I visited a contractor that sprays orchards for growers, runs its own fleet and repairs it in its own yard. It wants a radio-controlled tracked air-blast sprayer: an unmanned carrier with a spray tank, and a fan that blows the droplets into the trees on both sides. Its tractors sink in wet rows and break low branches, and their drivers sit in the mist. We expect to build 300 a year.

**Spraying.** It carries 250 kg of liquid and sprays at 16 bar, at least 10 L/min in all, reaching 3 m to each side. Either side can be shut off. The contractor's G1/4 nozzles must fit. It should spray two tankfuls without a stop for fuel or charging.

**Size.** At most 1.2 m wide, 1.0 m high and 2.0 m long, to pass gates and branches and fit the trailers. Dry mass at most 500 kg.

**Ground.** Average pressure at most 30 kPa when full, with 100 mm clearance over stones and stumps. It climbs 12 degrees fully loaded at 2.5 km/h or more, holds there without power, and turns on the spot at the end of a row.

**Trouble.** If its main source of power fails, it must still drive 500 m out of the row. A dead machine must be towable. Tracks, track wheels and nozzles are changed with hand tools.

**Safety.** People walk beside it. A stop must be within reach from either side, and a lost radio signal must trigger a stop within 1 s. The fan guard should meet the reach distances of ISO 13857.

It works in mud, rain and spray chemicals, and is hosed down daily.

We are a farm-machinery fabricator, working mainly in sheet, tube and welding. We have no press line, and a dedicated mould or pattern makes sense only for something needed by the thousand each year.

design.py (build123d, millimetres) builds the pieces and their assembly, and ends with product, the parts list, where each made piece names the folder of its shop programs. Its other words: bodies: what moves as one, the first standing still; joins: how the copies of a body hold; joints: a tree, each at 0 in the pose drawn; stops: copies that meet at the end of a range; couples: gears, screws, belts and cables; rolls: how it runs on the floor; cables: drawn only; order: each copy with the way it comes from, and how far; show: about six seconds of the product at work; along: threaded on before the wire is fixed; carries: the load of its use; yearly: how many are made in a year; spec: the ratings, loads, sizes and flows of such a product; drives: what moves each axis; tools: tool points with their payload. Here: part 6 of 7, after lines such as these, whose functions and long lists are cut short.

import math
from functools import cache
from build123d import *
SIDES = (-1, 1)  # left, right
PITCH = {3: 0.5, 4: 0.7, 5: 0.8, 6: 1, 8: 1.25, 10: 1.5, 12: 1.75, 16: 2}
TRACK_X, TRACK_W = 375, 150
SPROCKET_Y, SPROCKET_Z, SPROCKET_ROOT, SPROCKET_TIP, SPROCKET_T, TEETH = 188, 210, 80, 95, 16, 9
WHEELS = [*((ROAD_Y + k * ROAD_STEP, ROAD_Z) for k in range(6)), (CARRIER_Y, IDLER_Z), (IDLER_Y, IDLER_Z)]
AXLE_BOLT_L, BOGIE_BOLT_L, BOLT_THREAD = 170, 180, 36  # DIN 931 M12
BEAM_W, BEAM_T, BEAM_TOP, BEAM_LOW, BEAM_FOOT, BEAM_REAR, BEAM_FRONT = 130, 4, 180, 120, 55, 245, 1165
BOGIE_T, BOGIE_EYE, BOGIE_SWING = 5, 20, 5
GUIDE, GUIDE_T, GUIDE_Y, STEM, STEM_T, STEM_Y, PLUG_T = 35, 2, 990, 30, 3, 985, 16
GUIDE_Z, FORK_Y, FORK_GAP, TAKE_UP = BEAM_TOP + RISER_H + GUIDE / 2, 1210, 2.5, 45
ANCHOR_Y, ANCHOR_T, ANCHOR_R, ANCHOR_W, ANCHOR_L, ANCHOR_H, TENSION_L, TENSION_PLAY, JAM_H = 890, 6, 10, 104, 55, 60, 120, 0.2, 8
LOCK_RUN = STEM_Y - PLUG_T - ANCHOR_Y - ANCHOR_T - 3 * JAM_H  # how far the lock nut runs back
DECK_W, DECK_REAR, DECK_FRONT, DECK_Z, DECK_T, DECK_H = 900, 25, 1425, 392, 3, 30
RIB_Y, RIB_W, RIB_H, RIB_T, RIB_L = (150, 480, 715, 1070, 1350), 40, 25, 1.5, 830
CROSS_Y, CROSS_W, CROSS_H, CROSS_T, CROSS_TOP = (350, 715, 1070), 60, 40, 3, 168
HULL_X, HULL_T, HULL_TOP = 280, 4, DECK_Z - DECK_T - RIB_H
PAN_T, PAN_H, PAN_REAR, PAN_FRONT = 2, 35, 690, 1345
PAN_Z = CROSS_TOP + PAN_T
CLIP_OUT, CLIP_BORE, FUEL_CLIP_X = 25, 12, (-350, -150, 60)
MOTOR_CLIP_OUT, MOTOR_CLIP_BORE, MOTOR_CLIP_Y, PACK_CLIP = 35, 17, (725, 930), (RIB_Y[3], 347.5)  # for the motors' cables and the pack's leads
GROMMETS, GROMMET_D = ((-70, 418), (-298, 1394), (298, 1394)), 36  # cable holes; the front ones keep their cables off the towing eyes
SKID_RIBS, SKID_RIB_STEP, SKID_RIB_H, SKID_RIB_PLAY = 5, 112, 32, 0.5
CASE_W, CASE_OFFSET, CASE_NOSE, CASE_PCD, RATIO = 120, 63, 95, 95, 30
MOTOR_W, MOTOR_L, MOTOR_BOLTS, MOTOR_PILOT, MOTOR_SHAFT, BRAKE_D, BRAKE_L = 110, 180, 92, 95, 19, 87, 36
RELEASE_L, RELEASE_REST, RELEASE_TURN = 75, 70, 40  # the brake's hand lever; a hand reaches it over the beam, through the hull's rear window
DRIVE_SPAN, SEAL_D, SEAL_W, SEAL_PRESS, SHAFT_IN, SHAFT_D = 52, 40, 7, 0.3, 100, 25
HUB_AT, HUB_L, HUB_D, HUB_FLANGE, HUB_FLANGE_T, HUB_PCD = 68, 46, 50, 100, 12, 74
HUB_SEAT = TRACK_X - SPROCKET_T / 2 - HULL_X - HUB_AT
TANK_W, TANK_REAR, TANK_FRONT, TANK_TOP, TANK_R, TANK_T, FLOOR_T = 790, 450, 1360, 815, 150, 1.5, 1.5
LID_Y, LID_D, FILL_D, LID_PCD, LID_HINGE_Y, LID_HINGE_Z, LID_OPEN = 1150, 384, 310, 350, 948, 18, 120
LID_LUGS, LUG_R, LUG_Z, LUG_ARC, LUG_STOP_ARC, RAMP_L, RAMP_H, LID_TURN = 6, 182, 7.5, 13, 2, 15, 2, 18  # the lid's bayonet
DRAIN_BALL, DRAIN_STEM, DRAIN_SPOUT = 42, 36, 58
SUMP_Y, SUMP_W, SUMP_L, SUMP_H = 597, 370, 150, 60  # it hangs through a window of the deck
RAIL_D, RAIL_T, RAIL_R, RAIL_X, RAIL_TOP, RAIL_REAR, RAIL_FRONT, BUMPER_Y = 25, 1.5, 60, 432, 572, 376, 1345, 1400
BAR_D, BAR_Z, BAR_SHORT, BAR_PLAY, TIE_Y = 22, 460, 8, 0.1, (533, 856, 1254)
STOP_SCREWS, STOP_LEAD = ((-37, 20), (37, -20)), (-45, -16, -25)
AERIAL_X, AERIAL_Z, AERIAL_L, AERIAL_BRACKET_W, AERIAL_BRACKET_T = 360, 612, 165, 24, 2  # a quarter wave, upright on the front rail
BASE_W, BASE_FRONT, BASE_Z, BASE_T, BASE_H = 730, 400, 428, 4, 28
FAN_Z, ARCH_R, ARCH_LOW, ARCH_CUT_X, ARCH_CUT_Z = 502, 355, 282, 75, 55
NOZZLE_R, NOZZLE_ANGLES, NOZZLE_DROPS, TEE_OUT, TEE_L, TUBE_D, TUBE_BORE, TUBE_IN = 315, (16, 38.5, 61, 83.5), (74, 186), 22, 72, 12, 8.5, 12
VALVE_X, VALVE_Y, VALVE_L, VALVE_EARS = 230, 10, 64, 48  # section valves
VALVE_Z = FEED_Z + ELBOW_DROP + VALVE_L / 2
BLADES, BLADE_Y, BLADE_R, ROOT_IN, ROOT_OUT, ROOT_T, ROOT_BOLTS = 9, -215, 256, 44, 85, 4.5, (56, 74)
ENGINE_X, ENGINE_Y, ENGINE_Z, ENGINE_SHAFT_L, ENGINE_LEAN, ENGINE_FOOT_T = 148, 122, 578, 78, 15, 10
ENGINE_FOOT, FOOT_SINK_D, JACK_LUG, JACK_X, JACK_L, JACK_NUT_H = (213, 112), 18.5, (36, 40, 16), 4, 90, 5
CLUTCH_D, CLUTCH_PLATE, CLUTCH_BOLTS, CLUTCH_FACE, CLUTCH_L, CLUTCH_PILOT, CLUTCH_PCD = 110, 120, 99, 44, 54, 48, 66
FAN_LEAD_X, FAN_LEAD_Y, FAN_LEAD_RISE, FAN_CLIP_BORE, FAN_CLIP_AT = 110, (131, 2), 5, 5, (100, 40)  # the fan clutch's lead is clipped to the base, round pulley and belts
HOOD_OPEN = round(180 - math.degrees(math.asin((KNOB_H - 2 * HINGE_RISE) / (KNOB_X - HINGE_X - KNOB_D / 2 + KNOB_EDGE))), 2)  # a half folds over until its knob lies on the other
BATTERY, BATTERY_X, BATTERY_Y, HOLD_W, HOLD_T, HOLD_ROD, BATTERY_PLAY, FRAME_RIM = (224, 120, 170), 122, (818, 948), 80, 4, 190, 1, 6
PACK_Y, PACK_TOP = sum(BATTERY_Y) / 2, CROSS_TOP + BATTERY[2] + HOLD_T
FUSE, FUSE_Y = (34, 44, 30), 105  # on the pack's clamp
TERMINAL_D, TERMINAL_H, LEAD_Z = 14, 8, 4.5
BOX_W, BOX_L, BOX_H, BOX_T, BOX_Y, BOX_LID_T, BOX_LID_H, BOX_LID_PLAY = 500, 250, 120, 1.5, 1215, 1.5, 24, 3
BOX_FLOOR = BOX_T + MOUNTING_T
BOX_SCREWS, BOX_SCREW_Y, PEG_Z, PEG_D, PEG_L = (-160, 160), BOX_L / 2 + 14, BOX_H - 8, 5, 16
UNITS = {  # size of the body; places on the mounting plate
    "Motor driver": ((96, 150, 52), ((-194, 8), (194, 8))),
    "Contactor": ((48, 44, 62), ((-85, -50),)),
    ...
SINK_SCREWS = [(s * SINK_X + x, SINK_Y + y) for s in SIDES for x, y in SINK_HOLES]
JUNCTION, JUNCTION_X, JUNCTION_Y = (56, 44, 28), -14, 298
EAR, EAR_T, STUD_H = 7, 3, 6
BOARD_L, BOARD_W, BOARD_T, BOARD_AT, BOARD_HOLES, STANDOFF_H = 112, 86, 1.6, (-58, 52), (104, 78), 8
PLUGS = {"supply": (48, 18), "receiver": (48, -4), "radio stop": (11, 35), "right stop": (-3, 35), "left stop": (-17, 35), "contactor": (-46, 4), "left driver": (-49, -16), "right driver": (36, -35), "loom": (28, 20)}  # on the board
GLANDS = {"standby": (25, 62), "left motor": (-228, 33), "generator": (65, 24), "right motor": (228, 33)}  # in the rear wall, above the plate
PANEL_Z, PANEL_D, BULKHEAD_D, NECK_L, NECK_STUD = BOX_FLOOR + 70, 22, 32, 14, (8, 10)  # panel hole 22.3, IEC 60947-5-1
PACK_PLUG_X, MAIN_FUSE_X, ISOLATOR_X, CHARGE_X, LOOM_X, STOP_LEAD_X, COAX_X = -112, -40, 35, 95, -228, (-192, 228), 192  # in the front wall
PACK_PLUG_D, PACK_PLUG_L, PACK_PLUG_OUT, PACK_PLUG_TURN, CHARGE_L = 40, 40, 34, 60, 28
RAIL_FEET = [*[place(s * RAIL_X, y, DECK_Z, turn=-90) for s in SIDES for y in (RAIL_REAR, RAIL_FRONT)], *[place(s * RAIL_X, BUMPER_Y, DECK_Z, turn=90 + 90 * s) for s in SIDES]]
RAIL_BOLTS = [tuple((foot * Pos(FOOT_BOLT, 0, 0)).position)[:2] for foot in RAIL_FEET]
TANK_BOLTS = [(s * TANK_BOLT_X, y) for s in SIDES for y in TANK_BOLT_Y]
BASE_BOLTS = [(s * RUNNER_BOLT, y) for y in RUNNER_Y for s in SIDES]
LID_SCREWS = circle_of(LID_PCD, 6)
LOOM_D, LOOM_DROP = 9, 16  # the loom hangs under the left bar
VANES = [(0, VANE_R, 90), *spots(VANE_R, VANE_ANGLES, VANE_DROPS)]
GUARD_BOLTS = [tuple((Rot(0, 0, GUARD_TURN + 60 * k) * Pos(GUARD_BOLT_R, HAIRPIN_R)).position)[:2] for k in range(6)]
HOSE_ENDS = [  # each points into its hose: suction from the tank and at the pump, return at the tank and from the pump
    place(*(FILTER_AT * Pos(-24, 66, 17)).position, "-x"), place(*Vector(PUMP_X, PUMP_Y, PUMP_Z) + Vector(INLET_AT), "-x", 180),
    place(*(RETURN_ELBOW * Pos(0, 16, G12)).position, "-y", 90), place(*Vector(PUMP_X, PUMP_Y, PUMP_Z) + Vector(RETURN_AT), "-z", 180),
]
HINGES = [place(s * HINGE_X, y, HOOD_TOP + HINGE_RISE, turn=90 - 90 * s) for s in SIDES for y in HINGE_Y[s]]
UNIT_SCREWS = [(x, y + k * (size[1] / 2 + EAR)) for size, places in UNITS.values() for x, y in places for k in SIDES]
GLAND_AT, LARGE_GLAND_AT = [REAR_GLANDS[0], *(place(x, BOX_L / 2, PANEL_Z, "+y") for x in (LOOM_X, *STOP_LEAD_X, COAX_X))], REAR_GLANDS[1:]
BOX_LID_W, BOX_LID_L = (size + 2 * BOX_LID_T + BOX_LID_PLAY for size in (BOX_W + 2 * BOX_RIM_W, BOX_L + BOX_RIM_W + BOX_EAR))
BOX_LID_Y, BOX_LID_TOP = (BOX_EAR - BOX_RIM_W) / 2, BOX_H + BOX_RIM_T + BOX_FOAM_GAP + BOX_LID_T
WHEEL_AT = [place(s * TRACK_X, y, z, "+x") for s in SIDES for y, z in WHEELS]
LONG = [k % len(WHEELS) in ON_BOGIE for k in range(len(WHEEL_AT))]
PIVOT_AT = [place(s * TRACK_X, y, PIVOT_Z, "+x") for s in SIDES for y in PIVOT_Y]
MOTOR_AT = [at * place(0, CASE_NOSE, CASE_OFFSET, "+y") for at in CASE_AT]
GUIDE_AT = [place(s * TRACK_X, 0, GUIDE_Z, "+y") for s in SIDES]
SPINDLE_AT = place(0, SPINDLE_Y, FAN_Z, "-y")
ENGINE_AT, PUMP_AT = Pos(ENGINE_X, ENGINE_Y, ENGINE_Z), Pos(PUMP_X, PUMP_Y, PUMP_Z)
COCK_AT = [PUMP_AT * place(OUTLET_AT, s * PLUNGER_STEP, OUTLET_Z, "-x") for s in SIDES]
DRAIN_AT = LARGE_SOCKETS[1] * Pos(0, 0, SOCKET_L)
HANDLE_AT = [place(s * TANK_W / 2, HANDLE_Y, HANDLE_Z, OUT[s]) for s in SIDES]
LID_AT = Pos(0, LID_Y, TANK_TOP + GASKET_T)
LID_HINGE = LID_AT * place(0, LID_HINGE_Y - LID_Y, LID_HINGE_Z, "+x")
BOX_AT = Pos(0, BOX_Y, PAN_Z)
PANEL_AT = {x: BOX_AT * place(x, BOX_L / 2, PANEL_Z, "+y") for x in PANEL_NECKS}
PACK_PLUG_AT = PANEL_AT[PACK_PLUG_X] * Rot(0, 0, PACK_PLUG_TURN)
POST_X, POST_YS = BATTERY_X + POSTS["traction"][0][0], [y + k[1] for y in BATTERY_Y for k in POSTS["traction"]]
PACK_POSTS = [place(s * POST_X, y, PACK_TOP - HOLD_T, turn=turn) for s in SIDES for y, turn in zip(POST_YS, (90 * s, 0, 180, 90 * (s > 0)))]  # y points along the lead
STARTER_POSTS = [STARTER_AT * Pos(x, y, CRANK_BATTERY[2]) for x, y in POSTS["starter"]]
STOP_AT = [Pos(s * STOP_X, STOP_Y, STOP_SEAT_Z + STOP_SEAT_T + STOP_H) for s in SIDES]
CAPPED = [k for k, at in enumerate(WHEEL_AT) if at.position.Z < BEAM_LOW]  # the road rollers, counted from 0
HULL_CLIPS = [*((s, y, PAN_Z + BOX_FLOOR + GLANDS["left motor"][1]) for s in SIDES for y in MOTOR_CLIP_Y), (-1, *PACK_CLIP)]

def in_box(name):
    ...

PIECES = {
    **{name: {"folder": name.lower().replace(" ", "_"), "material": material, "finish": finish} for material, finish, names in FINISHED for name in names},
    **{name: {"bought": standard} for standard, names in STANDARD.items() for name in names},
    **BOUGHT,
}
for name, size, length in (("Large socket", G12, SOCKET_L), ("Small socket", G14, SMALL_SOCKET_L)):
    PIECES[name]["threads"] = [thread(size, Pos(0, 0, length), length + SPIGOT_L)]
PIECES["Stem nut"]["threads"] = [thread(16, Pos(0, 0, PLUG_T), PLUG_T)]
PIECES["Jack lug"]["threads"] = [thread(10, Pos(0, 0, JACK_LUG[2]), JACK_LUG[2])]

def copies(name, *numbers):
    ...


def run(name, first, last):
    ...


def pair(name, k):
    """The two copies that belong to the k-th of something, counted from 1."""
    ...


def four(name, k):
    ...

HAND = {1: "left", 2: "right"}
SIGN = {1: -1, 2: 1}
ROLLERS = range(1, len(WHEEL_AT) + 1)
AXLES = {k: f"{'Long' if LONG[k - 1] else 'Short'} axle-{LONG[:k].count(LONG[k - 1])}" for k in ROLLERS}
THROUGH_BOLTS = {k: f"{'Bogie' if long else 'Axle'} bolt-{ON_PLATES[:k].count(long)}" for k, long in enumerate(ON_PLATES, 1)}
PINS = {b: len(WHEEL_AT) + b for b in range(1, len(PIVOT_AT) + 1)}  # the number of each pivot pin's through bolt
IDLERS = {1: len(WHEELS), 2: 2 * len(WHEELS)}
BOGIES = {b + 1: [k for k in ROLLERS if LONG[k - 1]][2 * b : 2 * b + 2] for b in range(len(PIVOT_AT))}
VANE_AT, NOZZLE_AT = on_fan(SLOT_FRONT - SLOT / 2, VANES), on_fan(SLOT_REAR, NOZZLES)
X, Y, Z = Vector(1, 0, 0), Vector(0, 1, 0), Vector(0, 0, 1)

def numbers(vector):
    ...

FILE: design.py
def joint(name, at, axis, on="frame", kind="hinge", **words):
    """It is named after the body that it moves."""
    return {"name": name, "type": kind, "on": on, "moves": name, "at": numbers(at.position), "axis": numbers(axis), **words}


CARRIES_ROLLER = {**{k: f"bogie {b}" for b, ks in BOGIES.items() for k in ks}, **{IDLERS[k]: f"{hand} take-up" for k, hand in HAND.items()}}
LOCK_TURN = 360 * LOCK_RUN / PITCH[16]
JOINTS = [
    *(joint(f"{hand} sprocket", Pos(SIGN[k] * TRACK_X, SPROCKET_Y, SPROCKET_Z), -X) for k, hand in HAND.items()),
    *(joint(f"{hand} rotor", MOTOR_AT[k - 1], Y) for k, hand in HAND.items()),
    *(joint(f"{hand} brake release", MOTOR_AT[k - 1] * Pos(0, 0, MOTOR_L + BRAKE_L), -Y * SIGN[k], range=[0, RELEASE_TURN], holds_by=[f"Brake lever-{k}", f"Motor brake-{k}"]) for k, hand in HAND.items()),
    *(joint(f"bogie {b}", PIVOT_AT[b - 1], X, range=[-BOGIE_SWING, BOGIE_SWING], holds_by="load") for b in BOGIES),
    *(joint(f"{hand} tension screw", GUIDE_AT[k - 1] * Pos(0, 0, ANCHOR_Y), -Y, range=[-360 * TAKE_UP / PITCH[16], 0], after={f"{hand} lock nut": LOCK_TURN}) for k, hand in HAND.items()),
    *(joint(f"{hand} lock nut", GUIDE_AT[k - 1] * Pos(0, 0, STEM_Y), -Y, f"{hand} tension screw", "screw", pitch=PITCH[16], range=[0, LOCK_TURN]) for k, hand in HAND.items()),
    *(joint(f"{hand} take-up", GUIDE_AT[k - 1] * Pos(0, 0, GUIDE_Y), Y, kind="slide", range=[-TAKE_UP, 0], after={f"{hand} lock nut": LOCK_TURN}) for k, hand in HAND.items()),
    *(joint(f"roller {k}", WHEEL_AT[k - 1], -X, CARRIES_ROLLER.get(k, "frame")) for k in ROLLERS),
    joint("engine", ENGINE_AT, -Y),  # anticlockwise, seen from the rear
    joint("fan", SPINDLE_AT, -Y),
    joint("pump", PUMP_AT, -Y),
    # A vane has no stop; it is set by hand, and its bolt squeezes it between the plates
    *(joint(f"vane {k + 1}", at, Y, holds_by=[f"Air vane-{k + 1}", "Nozzle plate-1"]) for k, at in enumerate(VANE_AT)),
    # One half of the hood opens at a time
    *(joint(f"{hand} hood", HINGES[2 * k - 1], -Y * SIGN[k], range=[0, HOOD_OPEN], holds_by="hand") for k, hand in HAND.items()),
    joint("tank lid", LID_HINGE, X, range=[0, LID_OPEN], holds_by="hand", after={"lid lock": LID_TURN}),
    joint("lid lock", LID_AT, Z, "tank lid", range=[0, LID_TURN], holds_by=["Lid cover-1", "Lid seal-1"]),
    *(joint(f"{hand} handle", HANDLE_AT[k - 1] * Pos(0, 0, 6), Y, slack=True) for k, hand in HAND.items()),
    *(joint(f"{hand} cock", COCK_AT[k - 1] * Pos(0, 0, 16), Z * -SIGN[k], range=[0, 90], holds_by=[f"Cock lever-{k}", f"Pump cock-{k}"]) for k, hand in HAND.items()),
    joint("drain", DRAIN_AT * Pos(0, 0, DRAIN_BALL), Z, range=[0, 90], holds_by=["Drain lever-1", "Drain cock-1"]),
    *(joint(f"{hand} stop button", STOP_AT[k - 1], -Z, kind="slide", range=[0, 5], holds_by=[f"Stop button head-{k}", f"Stop button body-{k}"]) for k, hand in HAND.items()),
    joint("isolator", PANEL_AT[ISOLATOR_X], Y, range=[0, 90], holds_by=["Isolator key-1", "Isolator-1"]),
]
STOPS = [
    *({"joint": f"bogie {b}", "at": way * BOGIE_SWING, "between": [AXLES[k], f"Track beam-{(b + 1) // 2}"]} for b, ks in BOGIES.items() for way, k in zip(SIDES, ks)),
    *({"joint": f"{hand} take-up", "at": -TAKE_UP, "between": [f"Idler crosshead-{k}", f"Idler guide-{k}"]} for k, hand in HAND.items()),
    *({"joint": f"{hand} lock nut", "at": at, "between": [f"Take-up lock nut-{k}", other]} for k, hand in HAND.items() for at, other in ((0, f"Stem nut-{k}"), (LOCK_TURN, f"Jam nut-{2 * k}"))),
    *({"joint": f"{hand} hood", "at": 0, "between": [f"{hand.title()} hood-1", f"Hood pad-{k}"]} for k, hand in HAND.items()),
    *({"joint": f"{hand} hood", "at": HOOD_OPEN, "between": [f"Hood knob-{k}", f"{HAND[3 - k].title()} hood-1"]} for k, hand in HAND.items()),
    {"joint": "tank lid", "at": 0, "between": ["Lid cover-1", "Lid ring-1"]},
    {"joint": "tank lid", "at": LID_OPEN, "between": ["Lid arm-1", "Lid ring-1"]},
    *({"joint": "lid lock", "at": at, "between": ["Lid cover-1", "Lid ring-1"]} for at in (0, LID_TURN)),
]
COUPLES = [
    *({"follows": f"{hand} rotor", "drive": f"{hand} sprocket", "ratio": RATIO, "between": [f"Gearbox pinion-{k}", f"Gearbox wheel-{k}"], "unit": True} for k, hand in HAND.items()),
    *({"follows": f"roller {n}", "drive": f"{hand} sprocket", "between": [f"Roller-{n}", f"Sprocket-{k}"], "belt": f"Track-{k}"} for k, hand in HAND.items() for n in ROLLERS if (n - 1) // len(WHEELS) == k - 1),
    *({"follows": f"{hand} take-up", "drive": f"{hand} tension screw", "ratio": PITCH[16] / 360, "between": [f"Stem nut-{k}", f"Tension screw-{k}"]} for k, hand in HAND.items()),
    # Fan and pump follow the engine only while their clutches are switched on, and the fan has two belts
    {"follows": "fan", "drive": "engine", "between": ["Fan pulley-1", "Engine pulley-1"], "belt": "Fan belt-1"},
    {"follows": "pump", "drive": "engine", "between": ["Pump pulley-1", "Engine pulley-1"], "belt": "Pump belt-1"},
]


def joined(how, first, *others):
    return [[first, other, how] for other in others]


LINK_TUBES = {k: [*run("Arch tube", 3 * k - 2, 3 * k), f"Knee tube-{k}", f"Straight tube-{k}"] for k in HAND}
HOSES = {
    "Level tube-1": pair("Level elbow", 1), "Suction hose-1": ["Suction filter-1", "Pump head-1"], "Return hose-1": ["Return elbow-1", "Pump head-1"],
    **{f"{hand.title()} pressure hose-1": [f"Pump cock-{k}", f"Section valve-{k}"] for k, hand in HAND.items()},
    **{f"Feed hose-{k}": pair("Stem elbow", k) for k in HAND},
}
RAILS = {"left rail": ("Side rail-1", "Side bar-1", 1), "right rail": ("Side rail-2", "Side bar-2", 2), "front rail": ("Front rail-1", "Front bar-1", 3)}
SPOKES = [*run("Guard leg", 1, 6), *run("Guard spoke", 1, 6)]
BASE_NUTS, WALL_NUTS = run("Large weld nut", 7, 10) + copies("Medium weld nut", 1, 2, 3, 4, 25, 26), run("Medium weld nut", 5, 14) + run("Small weld nut", 3, 6)
DRUM_NUTS, CONE_NUTS, PAN_NUTS, LIP_NUTS = run("Medium weld nut", 15, 20), run("Medium weld nut", 21, 24), run("Large weld nut", 11, 14), run("Large weld nut", 15, 17)
BACK_RIBS, FRONT_RIBS, RAIL_BRACKETS = run("Tank rib", 1, 3), run("Tank rib", 4, 6), [*pair("Stop seat", 1), "Aerial bracket-1"]
JOINS = [
    # MIG: chassis, skid plate, take-ups, brace, rails, fuel box, base with the fan housing, hood frame; nuts, pegs and clips are tacked on
    *(j for k in HAND for j in joined("weld", f"Track beam-{k}", *run("Cross tube", 1, len(CROSS_Y)), *run("Beam web", 3 * k - 2, 3 * k), f"Carrier bracket-{k}", f"Guide riser-{k}", f"Screw anchor-{k}")),
    *([f"Guide riser-{k}", f"Idler guide-{k}", "weld"] for k in HAND),
    *joined("weld", "Cross tube-3", *pair("Skid tab", 1)),
    *joined("weld", "Skid plate-1", *run("Skid rib", 1, SKID_RIBS)),
    *(j for k in HAND for j in joined("weld", f"Hull plate-{k}", *run("Cross tube", 1, len(CROSS_Y)), *run("Deck rib", 1, len(RIB_Y)), *pair("Large cable clip", k), "Belly pan-1")),
    *joined("weld", "Deck rib-2", *run("Cable clip", 1, len(FUEL_CLIP_X))),
    *joined("weld", "Hull plate-1", "Large cable clip-5"),
    *joined("weld", "Deck-1", *run("Deck rib", 1, len(RIB_Y)), *LIP_NUTS),
    *joined("weld", "Belly pan-1", "Cross tube-2", *PAN_NUTS),
    *joined("weld", "Hull web-1", "Belly pan-1", *pair("Hull plate", 1), "Deck rib-3"),
    *(j for k in HAND for j in joined("weld", f"Towing eye-{k}", f"Hull plate-{k}", f"Deck rib-{len(RIB_Y)}")),
    *joined("weld", "Battery tray-1", "Battery frame-1"),
    *joined("weld", "Front rail-1", *RAIL_BRACKETS),
    *(j for k in HAND for j in joined("weld", f"Idler stem-{k}", f"Idler crosshead-{k}", f"Stem nut-{k}") + joined("weld", f"Idler crosshead-{k}", f"Idler fork-{k}")),
    *joined("weld", "Brace tube-1", *pair("Brace flange", 1)),
    *(j for hoop, bar, k in RAILS.values() for j in joined("weld", hoop, bar, *pair("Rail foot", k))),
    *([f"Rail foot-{k + 1}", f"Large weld nut-{k + 1}", "weld"] for k in range(len(RAIL_FEET))),
    *joined("weld", "Battery clamp-1", *pair("Battery rod", 1)),
    *joined("weld", "Fuel box-1", "Fuel box rear-1", "Fuel box front-1", "Filler neck-1", *pair("Fuel box tab", 1), *pair("Small weld nut", 1)),
    *joined("weld", "Control box-1", "Box rim-1", *pair("Lid peg", 1)),
    *joined("weld", "Box lid-1", *pair("Small weld nut", 4)),
    *joined("weld", "Base-1", "Fan wall-1", "Jack lug-1", *pair("Runner", 1), *pair("Gusset", 1), *pair("Base rib", 1), *pair("Small cable clip", 1)),
    *joined("weld", "Runner-1", *pair("Base rib", 1), *pair("Runner web", 1)),
    *joined("weld", "Fan wall-1", "Air cone-1", "Fan sill-1", *pair("Gusset", 1), *four("Fan stay", 1)),
    *joined("weld", "Nozzle plate-1", "Fan sill-1", *four("Fan stay", 1)),
    *([nut, sheet, "weld"] for nuts, sheet in ((BASE_NUTS, "Base-1"), (WALL_NUTS, "Fan wall-1"), (DRUM_NUTS, "Nozzle plate-1"), (CONE_NUTS, "Air cone-1")) for nut in nuts),
    *joined("weld", "Fan drum-1", "Drum flange-1"),
    *joined("weld", "Hood spine-1", "Hinge strip-1", "Hood post-1", "Spine bracket-1", *pair("Hood arm", 1)),
    *joined("weld", "Hood post-1", "Post foot-1"),
    # TIG: tank
    *joined("weld", "Tank shell-1", "Tank floor-1", "Tank front-1", "Tank back-1", "Tank baffle-1", *pair("Large socket", 1), *pair("Small socket", 1), *pair("Handle clip", 1)),
    *joined("weld", "Tank floor-1", "Tank front-1", "Tank back-1", "Tank baffle-1", "Tank sump-1", *pair("Sump end", 1)),
    *joined("weld", "Tank back-1", *pair("Large socket", 2), *BACK_RIBS),
    *joined("weld", "Tank front-1", *FRONT_RIBS),
    *joined("weld", "Tank sump-1", "Large socket-5", *pair("Sump end", 1)),
    *joined("weld", "Dip pipe-1", "Large socket-3"),
    *joined("weld", "Agitator pipe-1", "Large socket-1", "Large socket-6", "Tank baffle-1"),
    # Resistance welds: guard
    *(j for spoke in SPOKES for j in joined("weld", spoke, "Guard disc-1", "Guard wire-1", "Guard rim-1")),
    # Bearings, bushes, seals and small parts
    *(j for k in ROLLERS for j in joined("press", f"Roller-{k}", *pair("Roller bearing outer ring", k), *pair("Roller seal", k)) + joined("press", AXLES[k], *pair("Roller bearing inner ring", k)) + joined("snap", AXLES[k], *pair("Axle circlip", k))),
    *(j for k in HAND for j in joined("press", f"Drive housing-{k}", f"Shaft seal-{k}", f"Drive bearing outer ring-{k}", f"Sprocket bearing outer ring-{k}")),
    *(j for k in HAND for j in joined("press", f"Half shaft-{k}", f"Drive bearing inner ring-{k}", f"Sprocket bearing inner ring-{k}") + joined("snap", f"Half shaft-{k}", f"Shaft circlip-{k}")),
    *([f"Axle cap-{c + 1}", THROUGH_BOLTS[n + 1], "press"] for c, n in enumerate(CAPPED)),
    *([f"Terminal cover-{c + 1}", battery, "press"] for c, battery in enumerate(copies("Battery", 1, 1, 3, 3, 2, 2, 4, 4) + copies("Starter battery", 1, 1))),
    *(j for k in HAND for j in joined("press", f"Track beam-{k}", *four("Pivot bush", k))),
    *joined("press", "Spindle housing-1", "Fan bearing outer ring-1"),
    *joined("press", "Fan shaft-1", *pair("Fan bearing inner ring", 1)),
    *joined("press", "Lid ring-1", "Lid pin-1"),
    *joined("snap", "Lid ring-1", "Lid seal-1"),
    *joined("rests", "Fill basket-1", "Lid ring-1"),
    *joined("press", "Filler neck-1", "Fuel cap-1"),
    *joined("snap", "Deck-1", *run("Deck grommet", 1, len(GROMMETS))),
    *joined("snap", "Base-1", "Edge trim-1"),
    *joined("glue", "Box lid-1", "Box gasket-1"),
    *([f"Hood arm-{k}", f"Hood pad-{k}", "glue"] for k in HAND),
    *(j for tie in run("Cable tie", 1, len(TIE_Y)) for j in joined("tie", tie, "Side bar-1")),
    *joined("tie", "Hose tie-1", "Left pressure hose-1", "Right pressure hose-1"),
    # Each crimp is a compression fitting, whose nut squeezes an olive onto the tube and can be undone
    *(j for k in HAND for j in ([f"Tee plug-{k}", f"Tee-{6 * k - 5}", "crimp"], [f"Stem elbow-{2 * k - 1}", f"Section valve-{k}", "crimp"], [f"Stem elbow-{2 * k}", f"Tee-{6 * k}", "crimp"])),
    *(j for k in HAND for n, tube in enumerate(LINK_TUBES[k]) for j in joined("crimp", tube, *copies("Tee", 6 * k - 5 + n, 6 * k - 4 + n))),
    *joined("clamp", "Suction hose-1", *pair("Hose clip", 1)),
    *joined("clamp", "Return hose-1", *pair("Hose clip", 2)),
    *(j for name, fittings in HOSES.items() for j in joined("crimp" if PIECES[name[:-2]]["tube"] == TUBE_D else "press", name, *fittings)),
]


# Order of assembly


def put(what, way=None, travel=0):
    what = [what] if isinstance(what, str) else what
    return {"put": what, "from": numbers(way), "travel": travel} if way else {"put": what}


def led(what, *moves):
    """Several straight moves, from its place outward."""
    return {"put": [what] if isinstance(what, str) else what, "path": [numbers(move) for move in moves]}


def from_beside(what, first, reach):
    """Copies that lie alternately left and right, and come in from their own side."""
    return [led(what[0::2], first, -X * reach), led(what[1::2], first, X * reach)]


def both_sides(what, travel, axis=X):
    """Copies that come alternately from the minus and the plus side."""
    return [put(what[0::2], -axis, travel), put(what[1::2], axis, travel)]


def laid(what, how):
    return {"put": what, "in_place": how}


def group(name, *steps):
    return {"group": name, "steps": list(steps)}


def bearing(name, k):
    return [f"{name} bearing inner ring-{k}", f"{name} bearing outer ring-{k}"]


def keyed(k, way):
    return [put(f"End washer-{k}", way, 10), put(f"End bolt-{k}", way, 30)]

def roller_steps(k):
    return group(f"roller {k}", put(f"Roller-{k}"), put(AXLES[k], X, 140), put(bearing("Roller", 2 * k - 1), -X, 55), put(bearing("Roller", 2 * k), X, 55), laid(pair("Axle circlip", k), "opened"),
                 *both_sides(pair("Roller seal", k), 40))


def drive_steps(k):
    out, hand = X * SIGN[k], HAND[k]
    return [
        group(f"{hand} gear motor", put([f"Gearbox {part}-{k}" for part in ("case", "wheel", "pinion")]), put([f"Motor {part}-{k}" for part in ("stator", "rotor", "brake")] + [f"Brake lever-{k}"], Y, 50), put(four("Motor screw", k), Y, 230)),
        # A sleeve presses the sprocket's bearing on by its inner ring, and a tube backs its outer ring as the housing goes on; the drive bearing is pressed by both rings, with shaft and housing backed
        group(f"{hand} axle", put(f"Half shaft-{k}"), put(bearing("Sprocket", k), -out, 165), put(f"Drive housing-{k}", -out, 175), put(bearing("Drive", k), -out, 130), laid([f"Shaft circlip-{k}"], "opened"),
              put(f"Shaft seal-{k}", out, 50), put([f"Long key-{k}", f"Hub key-{k}"], Z, 10)),
        put(f"@{hand} axle", out, 280), led(f"@{hand} gear motor", -out * (SHAFT_IN + 5), -Y * 500), put(four("Housing bolt", k), out, 180), put(f"Sprocket hub-{k}", out, 100),
        led(f"Sprocket-{k}", out * (HUB_L - HUB_SEAT + 1), -Y * 270), put(four("Sprocket bolt", k), out, 90), *keyed(k, out),
    ]


def bolt_steps(k):
    """The bolt goes in from outside, and its nut lies toward the hull."""
    out, (inner, outer) = X * math.copysign(1, (WHEEL_AT + PIVOT_AT)[k - 1].position.X), pair("Axle washer", k)
    return [put(outer, out, 10), put(THROUGH_BOLTS[k], out, BOGIE_BOLT_L + 5), put(inner, -out, 40), put(f"Axle nut-{k}", -out, 40)]


def bogie_steps(b):
    return [*both_sides(pair("Pivot bush", b), 15), put(f"Pivot pin-{b}", X * SIGN[(b + 1) // 2], 140), *both_sides(pair("Bogie plate", b), 10), *bolt_steps(PINS[b]),
            *(step for k in BOGIES[b] for step in (put(f"@roller {k}", -Z, 90), *bolt_steps(k)))]


def fixed_roller_steps(k):
    return [put(f"@roller {k}", *((-Z, 90) if WHEEL_AT[k - 1].position.Z < BEAM_LOW else (Y, 110))), *bolt_steps(k)]


def deck_washers(*bolts, under=False):
    return copies("Hard washer", *(n + DECK_BOLT_COUNT * under for n in bolts))


def deck_nut_steps(*bolts):
    """Alternately left and right; they pass under the deck's lip."""
    return [*from_beside(deck_washers(*bolts, under=True), -Z * 35, 160), *from_beside(copies("Deck nut", *bolts), -Z * 35, 160)]


def manifold_steps(k):
    """Tees and tubes are pushed together from the top down; the nozzles then screw into the tees through the plate."""
    down = [Plane(at).y_dir * -SIGN[k] for at in NOZZLE_AT[6 * k - 6 : 6 * k]]
    links = (step for n, tube in enumerate(LINK_TUBES[k]) for step in (put(tube, down[n], 15), put(f"Tee-{6 * k - 4 + n}", down[n + 1], 15)))
    return [group(f"{HAND[k]} manifold", put(f"Tee-{6 * k - 5}"), put(f"Tee plug-{k}", -down[0], 15), *links, put(f"Stem elbow-{2 * k}", -Z, 15), put(run("Nozzle seal", 6 * k - 5, 6 * k), Y, 15)),
            put(f"@{HAND[k]} manifold", -Y, 15)]


def rail_steps(name):
    hoop, bar, k = RAILS[name]
    feet = [group(f"rail foot {n}", put(f"Rail foot-{n}"), put(f"Large weld nut-{n}", Z, 10)) for n in (2 * k - 1, 2 * k)]
    brackets = [put(RAIL_BRACKETS, Z, 30)] if name == "front rail" else []
    return [*feet, group(name, put(hoop), put(bar, -Z, 80), *brackets, *(put(f"@{foot['group']}", -Z, 15) for foot in feet)), put(f"@{name}", Z, 500)]


def hood_steps(k):
    name = f"{HAND[k]} hood"
    return [
        group(name, put(f"{HAND[k].title()} hood-1"), *(put([f"Hinge hood leaf-{n}", f"Hinge spine leaf-{n}"], Z, 15) for n in (2 * k - 1, 2 * k)), put(run("Hinge screw", 6 * k + 7, 6 * k + 12), Z, 15),
              put(run("Hinge nut", 6 * k - 5, 6 * k), -Z, 15), put(f"Knob screw-{k}", -Z, 15), put(f"Hood knob-{k}", Z, 15)),
        put(f"@{name}", Z, 200), put(run("Hinge screw", 6 * k - 5, 6 * k), Z, 20),
    ]


FIXED_ROLLERS = [k for k in ROLLERS if not LONG[k - 1]]
DECK_BOLT_COUNT = len(TANK_BOLTS + RAIL_BOLTS + BASE_BOLTS)
ENGINE_WASHERS, SKID_WASHERS = run("Hard washer", 2 * DECK_BOLT_COUNT + 1, 2 * DECK_BOLT_COUNT + 4), run("Hard washer", 2 * DECK_BOLT_COUNT + 5, 2 * DECK_BOLT_COUNT + 9)
PUMP_WASHERS = run("Hard washer", 2 * DECK_BOLT_COUNT + 10, 2 * DECK_BOLT_COUNT + 13)
ORDER = [
    # The chassis, welded in a jig
    put(run("Cross tube", 1, len(CROSS_Y))), *both_sides(pair("Track beam", 1), 20), put(run("Beam web", 1, 2 * len(CROSS_Y)), -Z, 130), put(pair("Carrier bracket", 1) + pair("Guide riser", 1) + pair("Screw anchor", 1), Z, 20),
    put(pair("Idler guide", 1), Z, 20), put(pair("Skid tab", 1), Y, 20),
    put(pair("Hull plate", 1), Z, 60), put("Belly pan-1", Z, 220), put(pair("Towing eye", 1), Y, 20), put("Hull web-1", Z, 220), put(PAN_NUTS, Z, 220), put(run("Large cable clip", 1, len(HULL_CLIPS)), Z, 220), put(run("Deck rib", 1, len(RIB_Y)), Z, 20),
    put(run("Cable clip", 1, len(FUEL_CLIP_X)), Z, 30), group("deck", put("Deck-1"), put(LIP_NUTS, -Y, 10)), put("@deck", Z, 50),
    # Drives and running gear
    *drive_steps(1), *drive_steps(2), group("brace", put("Brace tube-1"), *both_sides(pair("Brace flange", 1), 10)), put("@brace", -Y, 230), put("Brace shim-1", -Y, 230),
    *(put(four("Brace bolt", k), -X * SIGN[k], 25) for k in HAND),
    *(roller_steps(k) for k in ROLLERS), *(step for b in BOGIES for step in bogie_steps(b)),
    *from_beside(pair("Tension screw", 1), -Y * 125, 120), put(copies("Jam nut", 1, 3), Y, 280), put(copies("Jam nut", 2, 4), Y, 280), put(pair("Take-up lock nut", 1), Y, 280),
    *(step for k, hand in HAND.items() for step in (group(f"{hand} take-up", put(f"Idler stem-{k}"), put(f"Stem nut-{k}", -Y, 10), put(f"Idler crosshead-{k}", Y, 10), put(f"Idler fork-{k}", Y, 10)), put(f"@{hand} take-up", Y, 220))),
    *(step for k in FIXED_ROLLERS for step in fixed_roller_steps(k)),
    *(put(run("Axle cap", 6 * k - 5, 6 * k), X * SIGN[k], 15) for k in HAND), put(run("Deck grommet", 1, len(GROMMETS)), Z, 10),
    # The tank; what lies inside is welded before the floor closes it
    group("tank back", put("Tank back-1"), put(BACK_RIBS, Y, 10), put(pair("Large socket", 2), -Y, 10), put("Dip pipe-1", Y, 10)),
    group("tank front", put("Tank front-1"), put(FRONT_RIBS, -Y, 10)),
    group("tank floor", put("Tank floor-1"), put("Tank sump-1", -Z, 10), *both_sides(pair("Sump end", 1), 10), put("Large socket-5", -Z, 10)),
    group("agitator pipe", put("Agitator pipe-1"), put("Large socket-6", X, 10)),
    group("tank", put("Tank shell-1"), put([*pair("Large socket", 1), "Small socket-1"], -X, 10), put("Small socket-2", Z, 10), put("Tank baffle-1", -Z, 430), put("@agitator pipe", -Z, 50),
          put("@tank back", -Y, 150), put("@tank front", Y, 40), put("@tank floor", -Z, 70), *(put([f"Handle clip-{k}", f"Handle loop-{k}"], X * SIGN[k], 10) for k in HAND),
          led("Agitator-1", X * 60, Z * 450), put("Lid gasket-1", Z, 10), put("Lid ring-1", Z, 20), put(run("Lid screw", 1, len(LID_SCREWS)), Z, 25),
          *(led(f"Lid nut-{k + 1}", -Z * 20, Vector(at) * -0.5, Z * 80) for k, at in enumerate(LID_SCREWS)), put("Lid seal-1", Z, 30), put("Sump plug-1", -Z, 20), put("Fill basket-1", Z, 200),
          {**led("Lid cover-1", Z * 40), "turn": {"at": numbers(LID_AT.position), "axis": numbers(Z), "angle": LID_TURN}}, put("Lid arm-1", Z, 40), put("Lid pivot screw-1", Z, 25), put("Lid pin-1", X, 125),
          put(["Return elbow-1", "Level elbow-1"], -X, 15), put(["Drain cock-1", "Drain lever-1"], -X, 15), put("Level elbow-2", Z, 15), put(["Suction filter-1", "Level switch-1"], -Y, 75)),
    put("@tank", Z, 500), put(deck_washers(*range(1, 7)), Z, 10), put(run("Deck bolt", 1, 6), Z, 35), *deck_nut_steps(1, 4, 2, 5, 3, 6),
    # The fan unit with engine and pump, built on a bench
    group("spindle", put("Fan shaft-1"), put(bearing("Fan", 2), -Y, 80), put("Spindle housing-1", Y, 220), put(bearing("Fan", 1), Y, 80), put(pair("Short key", 1), Z, 10)),
    group("drum", put("Fan drum-1"), put("Drum flange-1", Y, 15)),
    group("impeller", put("Impeller hub-1"), put(run("Fan blade", 1, BLADES), -Y, 15), put("Blade clamp-1", -Y, 15), put(run("Blade screw", 1, 2 * BLADES), -Y, 25)),
    group("guard", put("Guard disc-1"), put(SPOKES, -Y, 10), put("Guard wire-1", -Y, 10), put("Guard rim-1", Y, 10)),
    group("pump", put(["Pump case-1", "Pump shaft-1", "Pump head-1", "Pump cap-1", "Air chamber-1", "Regulator knob-1", "Pump gauge-1"]), put("Short key-3", Z, 10), put(["Clutch coil-2", "Clutch rotor-2"], -Y, 60),
          put(four("Clutch screw", 2), -Y, 60), put("Pump pulley-1", -Y, 15), put(run("Pulley screw", 4, 6), -Y, 30), *keyed(5, -Y), *(put([f"Pump cock-{k}", f"Cock lever-{k}"], -X, 15) for k in HAND)),
    group("engine", put([f"Engine {part}-1" for part in ("block", "generator", "cowl", "silencer", "shaft")]), put("Long key-3", Z, 10), put("Engine pulley-1", -Y, 85), *keyed(6, -Y),
          put(pair("Engine bearer", 1), -Z, 10), put(pair("Foot screw", 1), -Z, 50), put(pair("Foot nut", 1), Z, 16)),
    group("hood frame", put("Hood spine-1"), put("Hinge strip-1", -Y, 420), put(["Hood post-1", "Spine bracket-1"], -Z, 10), *both_sides(pair("Hood arm", 1), 10), put("Post foot-1", -Z, 10), put(pair("Hood pad", 1), Z, 10)),
    group("nozzle plate", put("Nozzle plate-1"), put(DRUM_NUTS, Y, 10)),
    group("cone", put("Air cone-1"), put(CONE_NUTS, Y, 160)),
    group("rear runner", put("Runner-1"), put(pair("Runner web", 1), Z, 35)),
    group("jack screw", put("Jack screw-1"), put("Jack nut-1", X, JACK_L)),
    *(group(f"pump bolt {k}", put(f"Pump bolt-{k}"), put(PUMP_WASHERS[k - 1], -Z, 30)) for k in (1, 2)),  # the left ones go in under the crankcase with their washers on
    group("fan unit", put("Base-1"), put(BASE_NUTS, -Z, 40), put("@rear runner", -Z, 40), put("Runner-2", -Z, 40), put(pair("Base rib", 1), -Z, 40), put(["Jack lug-1", *pair("Small cable clip", 1)], Z, 10),
          put("Fan wall-1", -Y, 10), put(WALL_NUTS, -Y, 10), put(pair("Gusset", 1), Y, 10), put("@cone", -Y, 10),
          put([*four("Fan stay", 1), "Fan sill-1"], -Y, 10), put("@nozzle plate", -Y, 60), put("Edge trim-1", Z, 10), put("@spindle", -Y, 220), led(four("Spindle bolt", 1), Y * 90, Z * 420),
          put("Nose plate-1", -Y, 70), put(run("Nose bolt", 1, 8), -Y, 20),
          *(put(f"Air vane-{k + 1}", Plane(at).x_dir, 75) for k, at in enumerate(VANE_AT)), put(run("Vane bolt", 1, len(VANES)), Y, 115), put(run("Vane nut", 1, len(VANES)), -Y, 15),
          *manifold_steps(1), *manifold_steps(2), *(led(f"Nozzle-{k + 1}", Y * 15, Plane(at).x_dir * 60) for k, at in enumerate(NOZZLE_AT)),
          put("@drum", -Y, 60), *from_beside(copies("Drum bolt", 3, 1, 4, 2, 5, 6), -Y * 60, 300), put("@impeller", -Y, 130), *keyed(3, -Y),
          put("@guard", -Y, 10), put(run("Guard screw", 1, len(GUARD_BOLTS)), -Y, 20), *from_beside(copies("Guard nut", 3, 1, 4, 2, 5, 6), Y * 15, 400),
          put(pair("Section valve", 1), Y, 20), put(four("Valve screw", 1), Y, 15), put(copies("Stem elbow", 1, 3), -Z, 15),
          put(["Clutch coil-1", "Clutch rotor-1"], Y, 60), put(four("Clutch screw", 1), Y, 60), put("Fan pulley-1", Y, 15), put(run("Pulley screw", 1, 3), Y, 55), *keyed(4, Y),
          put("@jack screw", -X, 60),
          put("@pump", Z, 330), *(led(f"@pump bolt {k}", Z * 22, Y * SIGN[k] * 55) for k in (1, 2)), put(PUMP_WASHERS[2:], Z, 10), put(pair("Pump bolt", 2), Z, 26), put(four("Engine bolt", 1), -Z, 80),
          put("Starter frame-1", Z, 450), put(["Starter battery-1", "Junction box-1"], Z, 450), put(["Battery strap-1", *pair("Terminal cover", 5)], Z, 450), put(pair("Strap bolt", 1) + pair("Junction screw", 1), Z, 450),
          put("@engine", Z, 330), *(step for names in (ENGINE_WASHERS, four("Engine nut", 1)) for step in (put(names[:2], Z, 420), led(names[2:], Z * 25, X * 220))),
          laid([*pair("Fan belt", 1), "Pump belt-1"], "wound"), led("Cover bridge-1", Y * 4.5, Z * 440), put("Cover bolt-4", Y, 15), put("Cover bolt-6", Z, 15),
          led("@hood frame", Y * 45, Z * 450), put(pair("Post bolt", 1), Z, 18), put(pair("Spine bolt", 1), Y, 15),
          led(["Belt cover-1", "Right belt cover-1"], Y * 4.5, Z * 440), put(run("Cover bolt", 1, 3), Y, 15), put("Cover bolt-5", Z, 15)),
    put("@fan unit", -Y, 460), *from_beside(deck_washers(*range(13, 17)), Z * 40, 160), *from_beside(four("Deck bolt", 4), Z * 40, 160), *deck_nut_steps(*range(13, 17)),
    # Rails with the stop buttons and the aerial; fuel box
    *(step for name in RAILS for step in rail_steps(name)), *from_beside(copies("Rail bolt", 1, 3, 2, 4, 5, 6), -Z * 48, 160),
    *(step for name in ("Hard washer", "Deck bolt") for step in (*from_beside(copies(name, 7, 9, 8, 10), Z * 32, 120), led(pair(name, 6), Z * 32, Y * 60))), *deck_nut_steps(7, 9, 8, 10, 11, 12),
    *(put([f"Stop button body-{k}", f"Stop button head-{k}"], Z, 20) for k in HAND), put(four("Station screw", 1), Z, 15), put("Aerial-1", Z, 15), led("Aerial nut-1", -Z * 10, X * 40),
    group("fuel box", put("Fuel box-1"), led(pair("Small weld nut", 1), X * 2, Y * 40), put("Fuel box rear-1", -Y, 10), put("Fuel box front-1", Y, 10), put("Filler neck-1", Z, 10), put(pair("Fuel box tab", 1), X, 10),
          put("Sight gauge-1", -X, 10), put(pair("Gauge bolt", 1), -X, 25), put("Fuel cock-1", -Y, 12), put("Fuel cap-1", Z, 20)),
    put("@fuel box", -X, 30), put(pair("Fuel box bolt", 1), -X, 20), led(pair("Fuel box nut", 1), X * 15, -Z * 65, -X * 150),
    # The pack is wired on a bench, and jacked up into the hull while the machine stands on ramps; without the pack's help it climbs them on its generator
    group("battery clamp", put("Battery clamp-1"), put(pair("Battery rod", 1), -Z, 10)),
    group("battery pack", put("Battery tray-1"), put("Battery frame-1", Z, 10), put(four("Battery", 1), Z, 20), put("@battery clamp", Z, 200), put(pair("Battery nut", 1), -Z, 20),
          put("Pack fuse-1", Z, 10), put(pair("Holder screw", 1), Z, 30), put(run("Terminal cover", 1, len(PACK_POSTS)), Z, 15)),
    put("@battery pack", -Z, 250), put(four("Tray bolt", 1), -Z, 20),
    # The control box slides in from the front
    group("box lid", put("Box lid-1"), put(pair("Small weld nut", 4), -Z, 30), put("Box gasket-1", -Z, 30)),
    group("control box", put("Control box-1"), put(pair("Lid peg", 1), -Y, 10), put("Box rim-1", Z, 10), put("Mounting plate-1", Z, 130),
          put(four("Standoff", 1), Z, 130), put("Control board-1", Z, 130), put(four("Board screw", 1), Z, 130),
          put([*pair("Motor driver", 1), "Contactor-1", "Current sensor-1", "Rectifier-1", "Converter-1", "Receiver-1"], Z, 130), put(run("Unit screw", 1, len(UNIT_SCREWS)), Z, 130),
          put(["Cable gland-1"] + run("Large cable gland", 1, len(LARGE_GLAND_AT)), -Y, 15), put(["Gland nut-1"] + run("Large gland nut", 1, len(LARGE_GLAND_AT)), Y, 12),
          put(run("Cable gland", 2, len(GLAND_AT)), Y, 15), put(run("Gland nut", 2, len(GLAND_AT)), -Y, 12), put(["Isolator-1", "Isolator key-1"], -Y, 48), put("Panel nut-1", Y, 45),
          put(["Charging socket-1", "Fuse holder-1"], Y, 35), put(["Lead plug-1", "Pack plug-1"], Y, 35), put(["Panel nut-2", *pair("Bulkhead nut", 1)], -Y, 32)),
    led("@control box", Z * 5, Y * 380), put(four("Box bolt", 1), -Z, 15), put(pair("Heat sink", 1), -Z, 45), put(run("Sink screw", 1, len(SINK_SCREWS)), -Z, 45),
    {**led("@box lid", -Y * 6, Z * 22, Y * 380), "turn": {"at": [0, BOX_Y + BOX_LID_Y - BOX_LID_L / 2, PAN_Z + PEG_Z], "axis": numbers(X), "angle": 6}}, put(pair("Box lid screw", 1), -Z, 20),
    group("skid plate", put("Skid plate-1"), put(run("Skid rib", 1, SKID_RIBS), Z - Y, 20), put("Service flap-1", Y, 10), put("Flap strip-1", Y, 10), put(run("Flap bolt", 1, 3), Y, 25), put(run("Flap nut", 1, 3), -Y, 15)),
    put("@skid plate", Y, 360), put(SKID_WASHERS[:3], Y, 10), put(run("Skid bolt", 1, 3), Y, 25), put(SKID_WASHERS[3:], -Z, 10), put(run("Skid bolt", 4, 5), -Z, 25),
    # Hoses, tracks and hood; tracks and belts are endless, and are laid over their wheels with the idlers or the engine drawn back, not wound
    *(put(f"Hose clip-{k + 1}", Plane(at).z_dir, 20) for k, at in enumerate(HOSE_ENDS)), laid([name for name in HOSES if name != "Suction hose-1"], "threaded"), laid(["Suction hose-1"], "threaded"),
    laid([*run("Cable tie", 1, len(TIE_Y)), "Hose tie-1"], "tied"), laid(pair("Track", 1), "wound"), *hood_steps(1), *hood_steps(2),
]




def cable(d, finish, *corners):
    """Straight runs between corners, which are rounded to 4 d where there is room."""
    points = [Vector(c) for c in corners]
    ways = [(b - a).normalized() for a, b in zip(points, points[1:])]
    bends = [0, *(math.tan(math.radians(a.get_angle(b)) / 2) for a, b in zip(ways, ways[1:])), 0]
    room = [0.96 * (b - a).length / (p + q or 1) for a, b, p, q in zip(points, points[1:], bends, bends[1:])]
    through = [(points[0], ways[0])]
    for k in range(1, len(points) - 1):
        cut = bends[k] * min(4 * d, room[k - 1], room[k])
        through += [(points[k] - ways[k - 1] * cut, ways[k - 1]), (points[k] + ways[k] * cut, ways[k])]
    return {"d": d, "finish": finish, "through": [["frame", numbers(p), numbers(way)] for p, way in [*through, (points[-1], ways[-1])]]}


def stud(name, s, d, copy=0):
    """Where a lug of that thickness lies on a unit's left or right stud."""
    (w, l, h), at = UNITS[name][0], in_box(name)[copy]
    return at.position + Vector(s * w / 4, -l / 4, h + STUD_H + d / 2)


def side_of(name, x, y, z, copy=0):
    """A socket on a unit, in half widths, half lengths and heights."""
    (w, l, h), at = UNITS[name][0], in_box(name)[copy]
    return at.position + Vector(x * w / 2, y * l / 2, z * h)


def plug(name):
    return BOX_AT.position + Vector(*BOARD_AT, BOX_FLOOR + STANDOFF_H + BOARD_T) + Vector(PLUGS[name])


def terminal(name):
    """The wire entry of a screw terminal on the board's front edge."""
    return plug(name) + Vector(0, 4.5, 4)


def at_height(point, z):
    return Vector(point.X, point.Y, z)


def gland(name, y):
    return Vector(GLANDS[name][0], y, PAN_Z + BOX_FLOOR + GLANDS[name][1])


def to_board(d, start, name):
    """Level from a socket, then down into a plug."""
    return cable(d, BLACK, start, at_height(plug(name), start.Z), plug(name))


RED, BLACK = "red plastic", "black rubber"
POWER_D, SUPPLY_D, SIGNAL_D, COAX_D, GENERATOR_D, MOTOR_D = 7, 6, 4, 6, 13, 16  # 16 mm2; 2 x 1.5 mm2; 0.75 mm2 cores; 50 ohm; 3 x 6 mm2; 3 x 6 mm2 with Hall and brake cores
ENGINE_LEAD_D = 9  # 5 x 1.5 mm2: the relays' switched supply, start, ignition, standby and its return
POST_Z, POST_R, LANE_X, LANE_Z = PACK_TOP - HOLD_T + LEAD_Z, TERMINAL_D / 2, HULL_X - MOTOR_CLIP_OUT, 357
FUSE_Z, OVER_PACK, UNDER_SUMP, BESIDE_BOX = POST_Z + 10, PACK_TOP + 35, DECK_Z - SUMP_H - 17, 9 - HULL_X
BOX_REAR, BOX_FRONT, PANEL = BOX_Y - BOX_L / 2, BOX_Y + BOX_L / 2, PAN_Z + PANEL_Z
ISOLATOR_END = Vector(ISOLATOR_X, BOX_FRONT - BOX_T - 44, PANEL)
ISOLATOR_STUDS, STANDBY_STUDS, CHARGE_END = [ISOLATOR_END + X * s * 12 for s in SIDES], [ISOLATOR_END + Z * s * 14 for s in SIDES], Vector(CHARGE_X, BOX_FRONT - CHARGE_L, PANEL)
PLUG_STUDS, FUSE_STUDS = ([(at * Pos(s * NECK_STUD[0], 0, -NECK_L - NECK_STUD[1])).position for s in SIDES] for at in (PACK_PLUG_AT, PANEL_AT[MAIN_FUSE_X]))
MOTOR_PLUGS = [(at * Pos(0, MOTOR_W / 2 + 11, MOTOR_L - 13)).position for at in MOTOR_AT]
GENERATOR = ENGINE_AT.position + Vector(-122, 180, 0)
LOOM_Z, STARTER_Z = BAR_Z - LOOM_DROP, ENGINE_Z + 108
CRANK_POSTS = [(at * Pos(0, POST_R, LEAD_Z)).position for at in STARTER_POSTS]
FRONT_LANE = BUMPER_Y - 20  # between the tank and the front rail


def socket(x, y, z):
    """A socket on the junction box, from the middle of its foot."""
    return Vector(JUNCTION_X + x, JUNCTION_Y + y, BASE_Z + z)


def motor_cable(k):
    s, name, end = SIGN[k], f"{HAND[k]} motor", MOTOR_PLUGS[k - 1]
    start = gland(name, side_of("Motor driver", 0, -1, 0).Y)
    return [cable(MOTOR_D, BLACK, start, gland(name, BOX_REAR - 40), (s * LANE_X, BOX_REAR - 70, start.Z), (s * LANE_X, PAN_REAR, start.Z), end + Y * 110, end),
            cable(SIGNAL_D, BLACK, end - X * s * 14, end + Vector(-s * 14, 80, 0), end + Vector(-s * 14, 80, -45), end + Vector(-s * 14, BRAKE_L + 13, -45))]


def pack_lead(finish, start, turn, down_y, depth, run_out):
    """From the pack through a clip, down beside the box, and along its front into the angled plug."""
    (y, _), z, (end, behind) = PACK_CLIP, start[2], ((PACK_PLUG_AT * Pos(0, -PACK_PLUG_OUT - out, depth)).position for out in (0, run_out))
    return cable(POWER_D, finish, start, turn, (-LANE_X, y - 22, z), (-LANE_X, y + 18, z), (BESIDE_BOX, y + 44, z), (BESIDE_BOX, down_y, z), (BESIDE_BOX, down_y, behind.Z), (BESIDE_BOX, behind.Y, behind.Z), behind, end)


def standby_lead():
    start, (x, y), lane, end = socket(-16, 10, JUNCTION[2]), (GROMMETS[0][0] - 9, GROMMETS[0][1] + 5), HOLD_W / 2 + 8, STANDBY_STUDS[1]
    return cable(SUPPLY_D, BLACK, start, start + Z * 34, (x + 20, y - 35, start.Z + 34), (x, y, start.Z + 34), (x, y, UNDER_SUMP), (x, SUMP_Y + 35, UNDER_SUMP), (lane, PAN_REAR + 8, UNDER_SUMP), (lane, PAN_REAR + 110, OVER_PACK),
                 (lane, BOX_REAR - 68, OVER_PACK), (lane, BOX_REAR - 68, UNDER_SUMP), gland("standby", BOX_REAR - 68), gland("standby", BOX_REAR + 45), end + Vector(0, -115, 13), end + Vector(0, -60, 13), end - Y * 25, end)


def valve_lead(k):
    s, (x, y) = SIGN[k], GROMMETS[0]
    start, end, lane = socket(-JUNCTION[0] / 2, s * 5, 23), Vector(s * VALVE_X, VALVE_Y + 52, VALVE_Z), JUNCTION_X - 45 + s * 3
    return cable(SIGNAL_D, BLACK, start, (lane, start.Y, start.Z), (lane, y - 38, start.Z), (x - 5 + s * 3, y - 7, start.Z), (x - 5 + s * 3, y - 7, LANE_Z - 7), (x - 5 + s * 3, end.Y + 30, LANE_Z - 7), end + Y * 30, end)


def fan_clutch_lead():
    """Between the covers' bridge and the rear bearer, under the belts where they run high, and back along the wall."""
    start, (front, rear), z = socket(10, -JUNCTION[1] / 2, FAN_LEAD_RISE), FAN_LEAD_Y, BASE_Z + FAN_LEAD_RISE
    return cable(SIGNAL_D, BLACK, start, (start.X, front, z), (FAN_LEAD_X, front, z), (FAN_LEAD_X, rear, z), (0, rear, z), (0, rear, FAN_Z - CLUTCH_D / 2))


def down_to_box(x, y, gland_x):
    """Corners from behind the front bar, through the deck at x and y, down beside the box's lid and across to a gland."""
    return [(x, FRONT_LANE, BAR_Z + 30), (x, FRONT_LANE, BAR_Z - 15), (x, y, DECK_Z + 20), (x, y, PANEL), (gland_x, y, PANEL)]


def stop_lead(k):
    s, start, (x, y), gland_x, end = SIGN[k], STOP_AT[k - 1].position + Vector(STOP_LEAD), GROMMETS[k], STOP_LEAD_X[k - 1], terminal(f"{HAND[k]} stop")
    lane = end + Y * (20, 27)[k - 1]
    return cable(SUPPLY_D, BLACK, start, start - X * 26, at_height(start - X * 26, RAIL_TOP - 25), *down_to_box(x + 6, y + 9 * (k == 1), gland_x), (gland_x, end.Y - 3, PANEL), (gland_x - s * 42, end.Y, PANEL - 32),
                 (gland_x - s * 74, lane.Y, lane.Z), lane, end)


def radio_stop_lead():
    end = terminal("radio stop")
    start = at_height(side_of("Receiver", -0.6, 1, 0), end.Z)
    return cable(SUPPLY_D, BLACK, start, (start.X, end.Y + 20, end.Z), end + Y * 20, end)


def aerial_lead():
    start, (x, y), end = Vector(AERIAL_X, BUMPER_Y - 7, AERIAL_Z + 6), GROMMETS[2], side_of("Receiver", 0.6, 0.2, 1)
    return cable(COAX_D, BLACK, start, start - Y * 24, at_height(start - Y * 24, RAIL_TOP - 25), (x + 20, FRONT_LANE - 11, BAR_Z + 50), (x - 6, FRONT_LANE - 11, BAR_Z + 20), *down_to_box(x - 6, y + 9, COAX_X)[2:],
                 (COAX_X, end.Y, PANEL), at_height(end, PANEL), end)


def loom():
    start, (x, y), end = plug("loom"), GROMMETS[1], socket(-14, JUNCTION[1] / 2, LOOM_Z - BASE_Z)
    return cable(LOOM_D, BLACK, start, start + Z * 38, start + Vector(-70, -10, 38), (LOOM_X + 90, start.Y - 10, PANEL - 8), (LOOM_X, start.Y - 10, PANEL), (LOOM_X, y, PANEL), (x - 6, y, PANEL), (x - 6, y, LOOM_Z - 3),
                 (-TANK_W / 2 - 12, y - 6, LOOM_Z - 3), (-TANK_W / 2 - 12, RAIL_FRONT - 25, LOOM_Z), (-RAIL_X, TIE_Y[2] + 20, LOOM_Z), (-RAIL_X, TANK_REAR - 12, LOOM_Z), (-290, TANK_REAR - 12, LOOM_Z),
                 (-230, BASE_FRONT - 2, LOOM_Z), (end.X, BASE_FRONT - 2, LOOM_Z), end)


# Supply rails
#   48 V: four 12 V 45 Ah batteries in series, with a 200 A fuse on the pack; plug, 100 A main fuse, current sensor, isolator, contactor (150 A), 16 mm2.
#     The generator (56 V, 54 A) feeds in between sensor and isolator. Its regulator reads the sensor and holds the batteries' share to 12 A; the motors take the rest.
#     The charging socket (15 A, fused) feeds in at the same stud, so the pack is charged in place with the isolator off.
#   12 V: converter, 15 A, from behind the isolator; it feeds the control board, and through it the receiver, contactor coil, clutches and valves (10.4 A in all).
#   12 V starting: a 9 Ah battery, charged by the engine's own coil, feeds the starter, 16 mm2.
#     Through the engine's lead, the junction box's 15 A fuse and the isolator's second pole it is the converter's standby, so the engine starts and charges with a flat pack or a blown fuse.
# Loads and inputs
#   Track motors (30 A, 66 A peak), their Hall sensors and brakes: one driver each, by one hybrid cable; the brake's lead leaves the motor's plug. Without power each brake is released by its lever.
#   Fan and pump clutches (3.3 A each), section valves (1.2 A each), starter relay, ignition relay: the board's low-side switches, by the loom and the junction box.
#   Level switch: a board input, by the loom. Receiver: the board's serial input. The drivers take speed, direction and enable from the board.
#   Stop chain: the receiver's stop relay and the right and left stop buttons have a terminal each, and the board's copper joins them in series.
#     The chain carries the supply of the contactor's coil and of all loom outputs, so any of the three drops the drives, sets the brakes and stops the engine, whatever the processor does.
#     The receiver's relay opens on the transmitter's stop button and on a lost signal.
CABLES = [
    *(cable(POWER_D, RED, (s * POST_X, POST_YS[1] + POST_R, POST_Z), (s * POST_X, POST_YS[2] - POST_R, POST_Z)) for s in SIDES),
    cable(POWER_D, RED, (POST_R - POST_X, POST_YS[0], POST_Z), (POST_X - POST_R, POST_YS[0], POST_Z)),
    cable(POWER_D, RED, (POST_X - POST_R, POST_YS[3], POST_Z), (BATTERY_X, POST_YS[3], POST_Z), (HOLD_W, POST_YS[3], FUSE_Z), (FUSE[0] / 2, POST_YS[3], FUSE_Z)),
    pack_lead(RED, (-FUSE[0] / 2, POST_YS[3], FUSE_Z), (-BATTERY_X, POST_YS[3], FUSE_Z), BOX_REAR + 75, 20, 17),
    pack_lead(BLACK, (-POST_X, POST_YS[3] + POST_R, POST_Z), (-POST_X, POST_YS[3] + 32, POST_Z), BOX_REAR + 60, 30, 37),
    cable(POWER_D, RED, PLUG_STUDS[0], PLUG_STUDS[0] - Y * 30, FUSE_STUDS[1] - Y * 30, FUSE_STUDS[1]),
    cable(POWER_D, BLACK, PLUG_STUDS[1], PLUG_STUDS[1] - Y * 75, stud("Motor driver", 1, POWER_D) + Vector(30, 12, 0), stud("Motor driver", 1, POWER_D)),

    cable(POWER_D, RED, FUSE_STUDS[0], FUSE_STUDS[0] - Y * 85, stud("Current sensor", -1, POWER_D) + Y * 35, stud("Current sensor", -1, POWER_D)),
    cable(SIGNAL_D, BLACK, side_of("Current sensor", 1, 0, 0.5), at_height(side_of("Rectifier", -1, 0, 0), side_of("Current sensor", 1, 0, 0.5).Z)),
    cable(POWER_D, RED, stud("Current sensor", 1, POWER_D), stud("Current sensor", 1, POWER_D) + Y * 35, ISOLATOR_STUDS[0] - Y * 40, ISOLATOR_STUDS[0]),
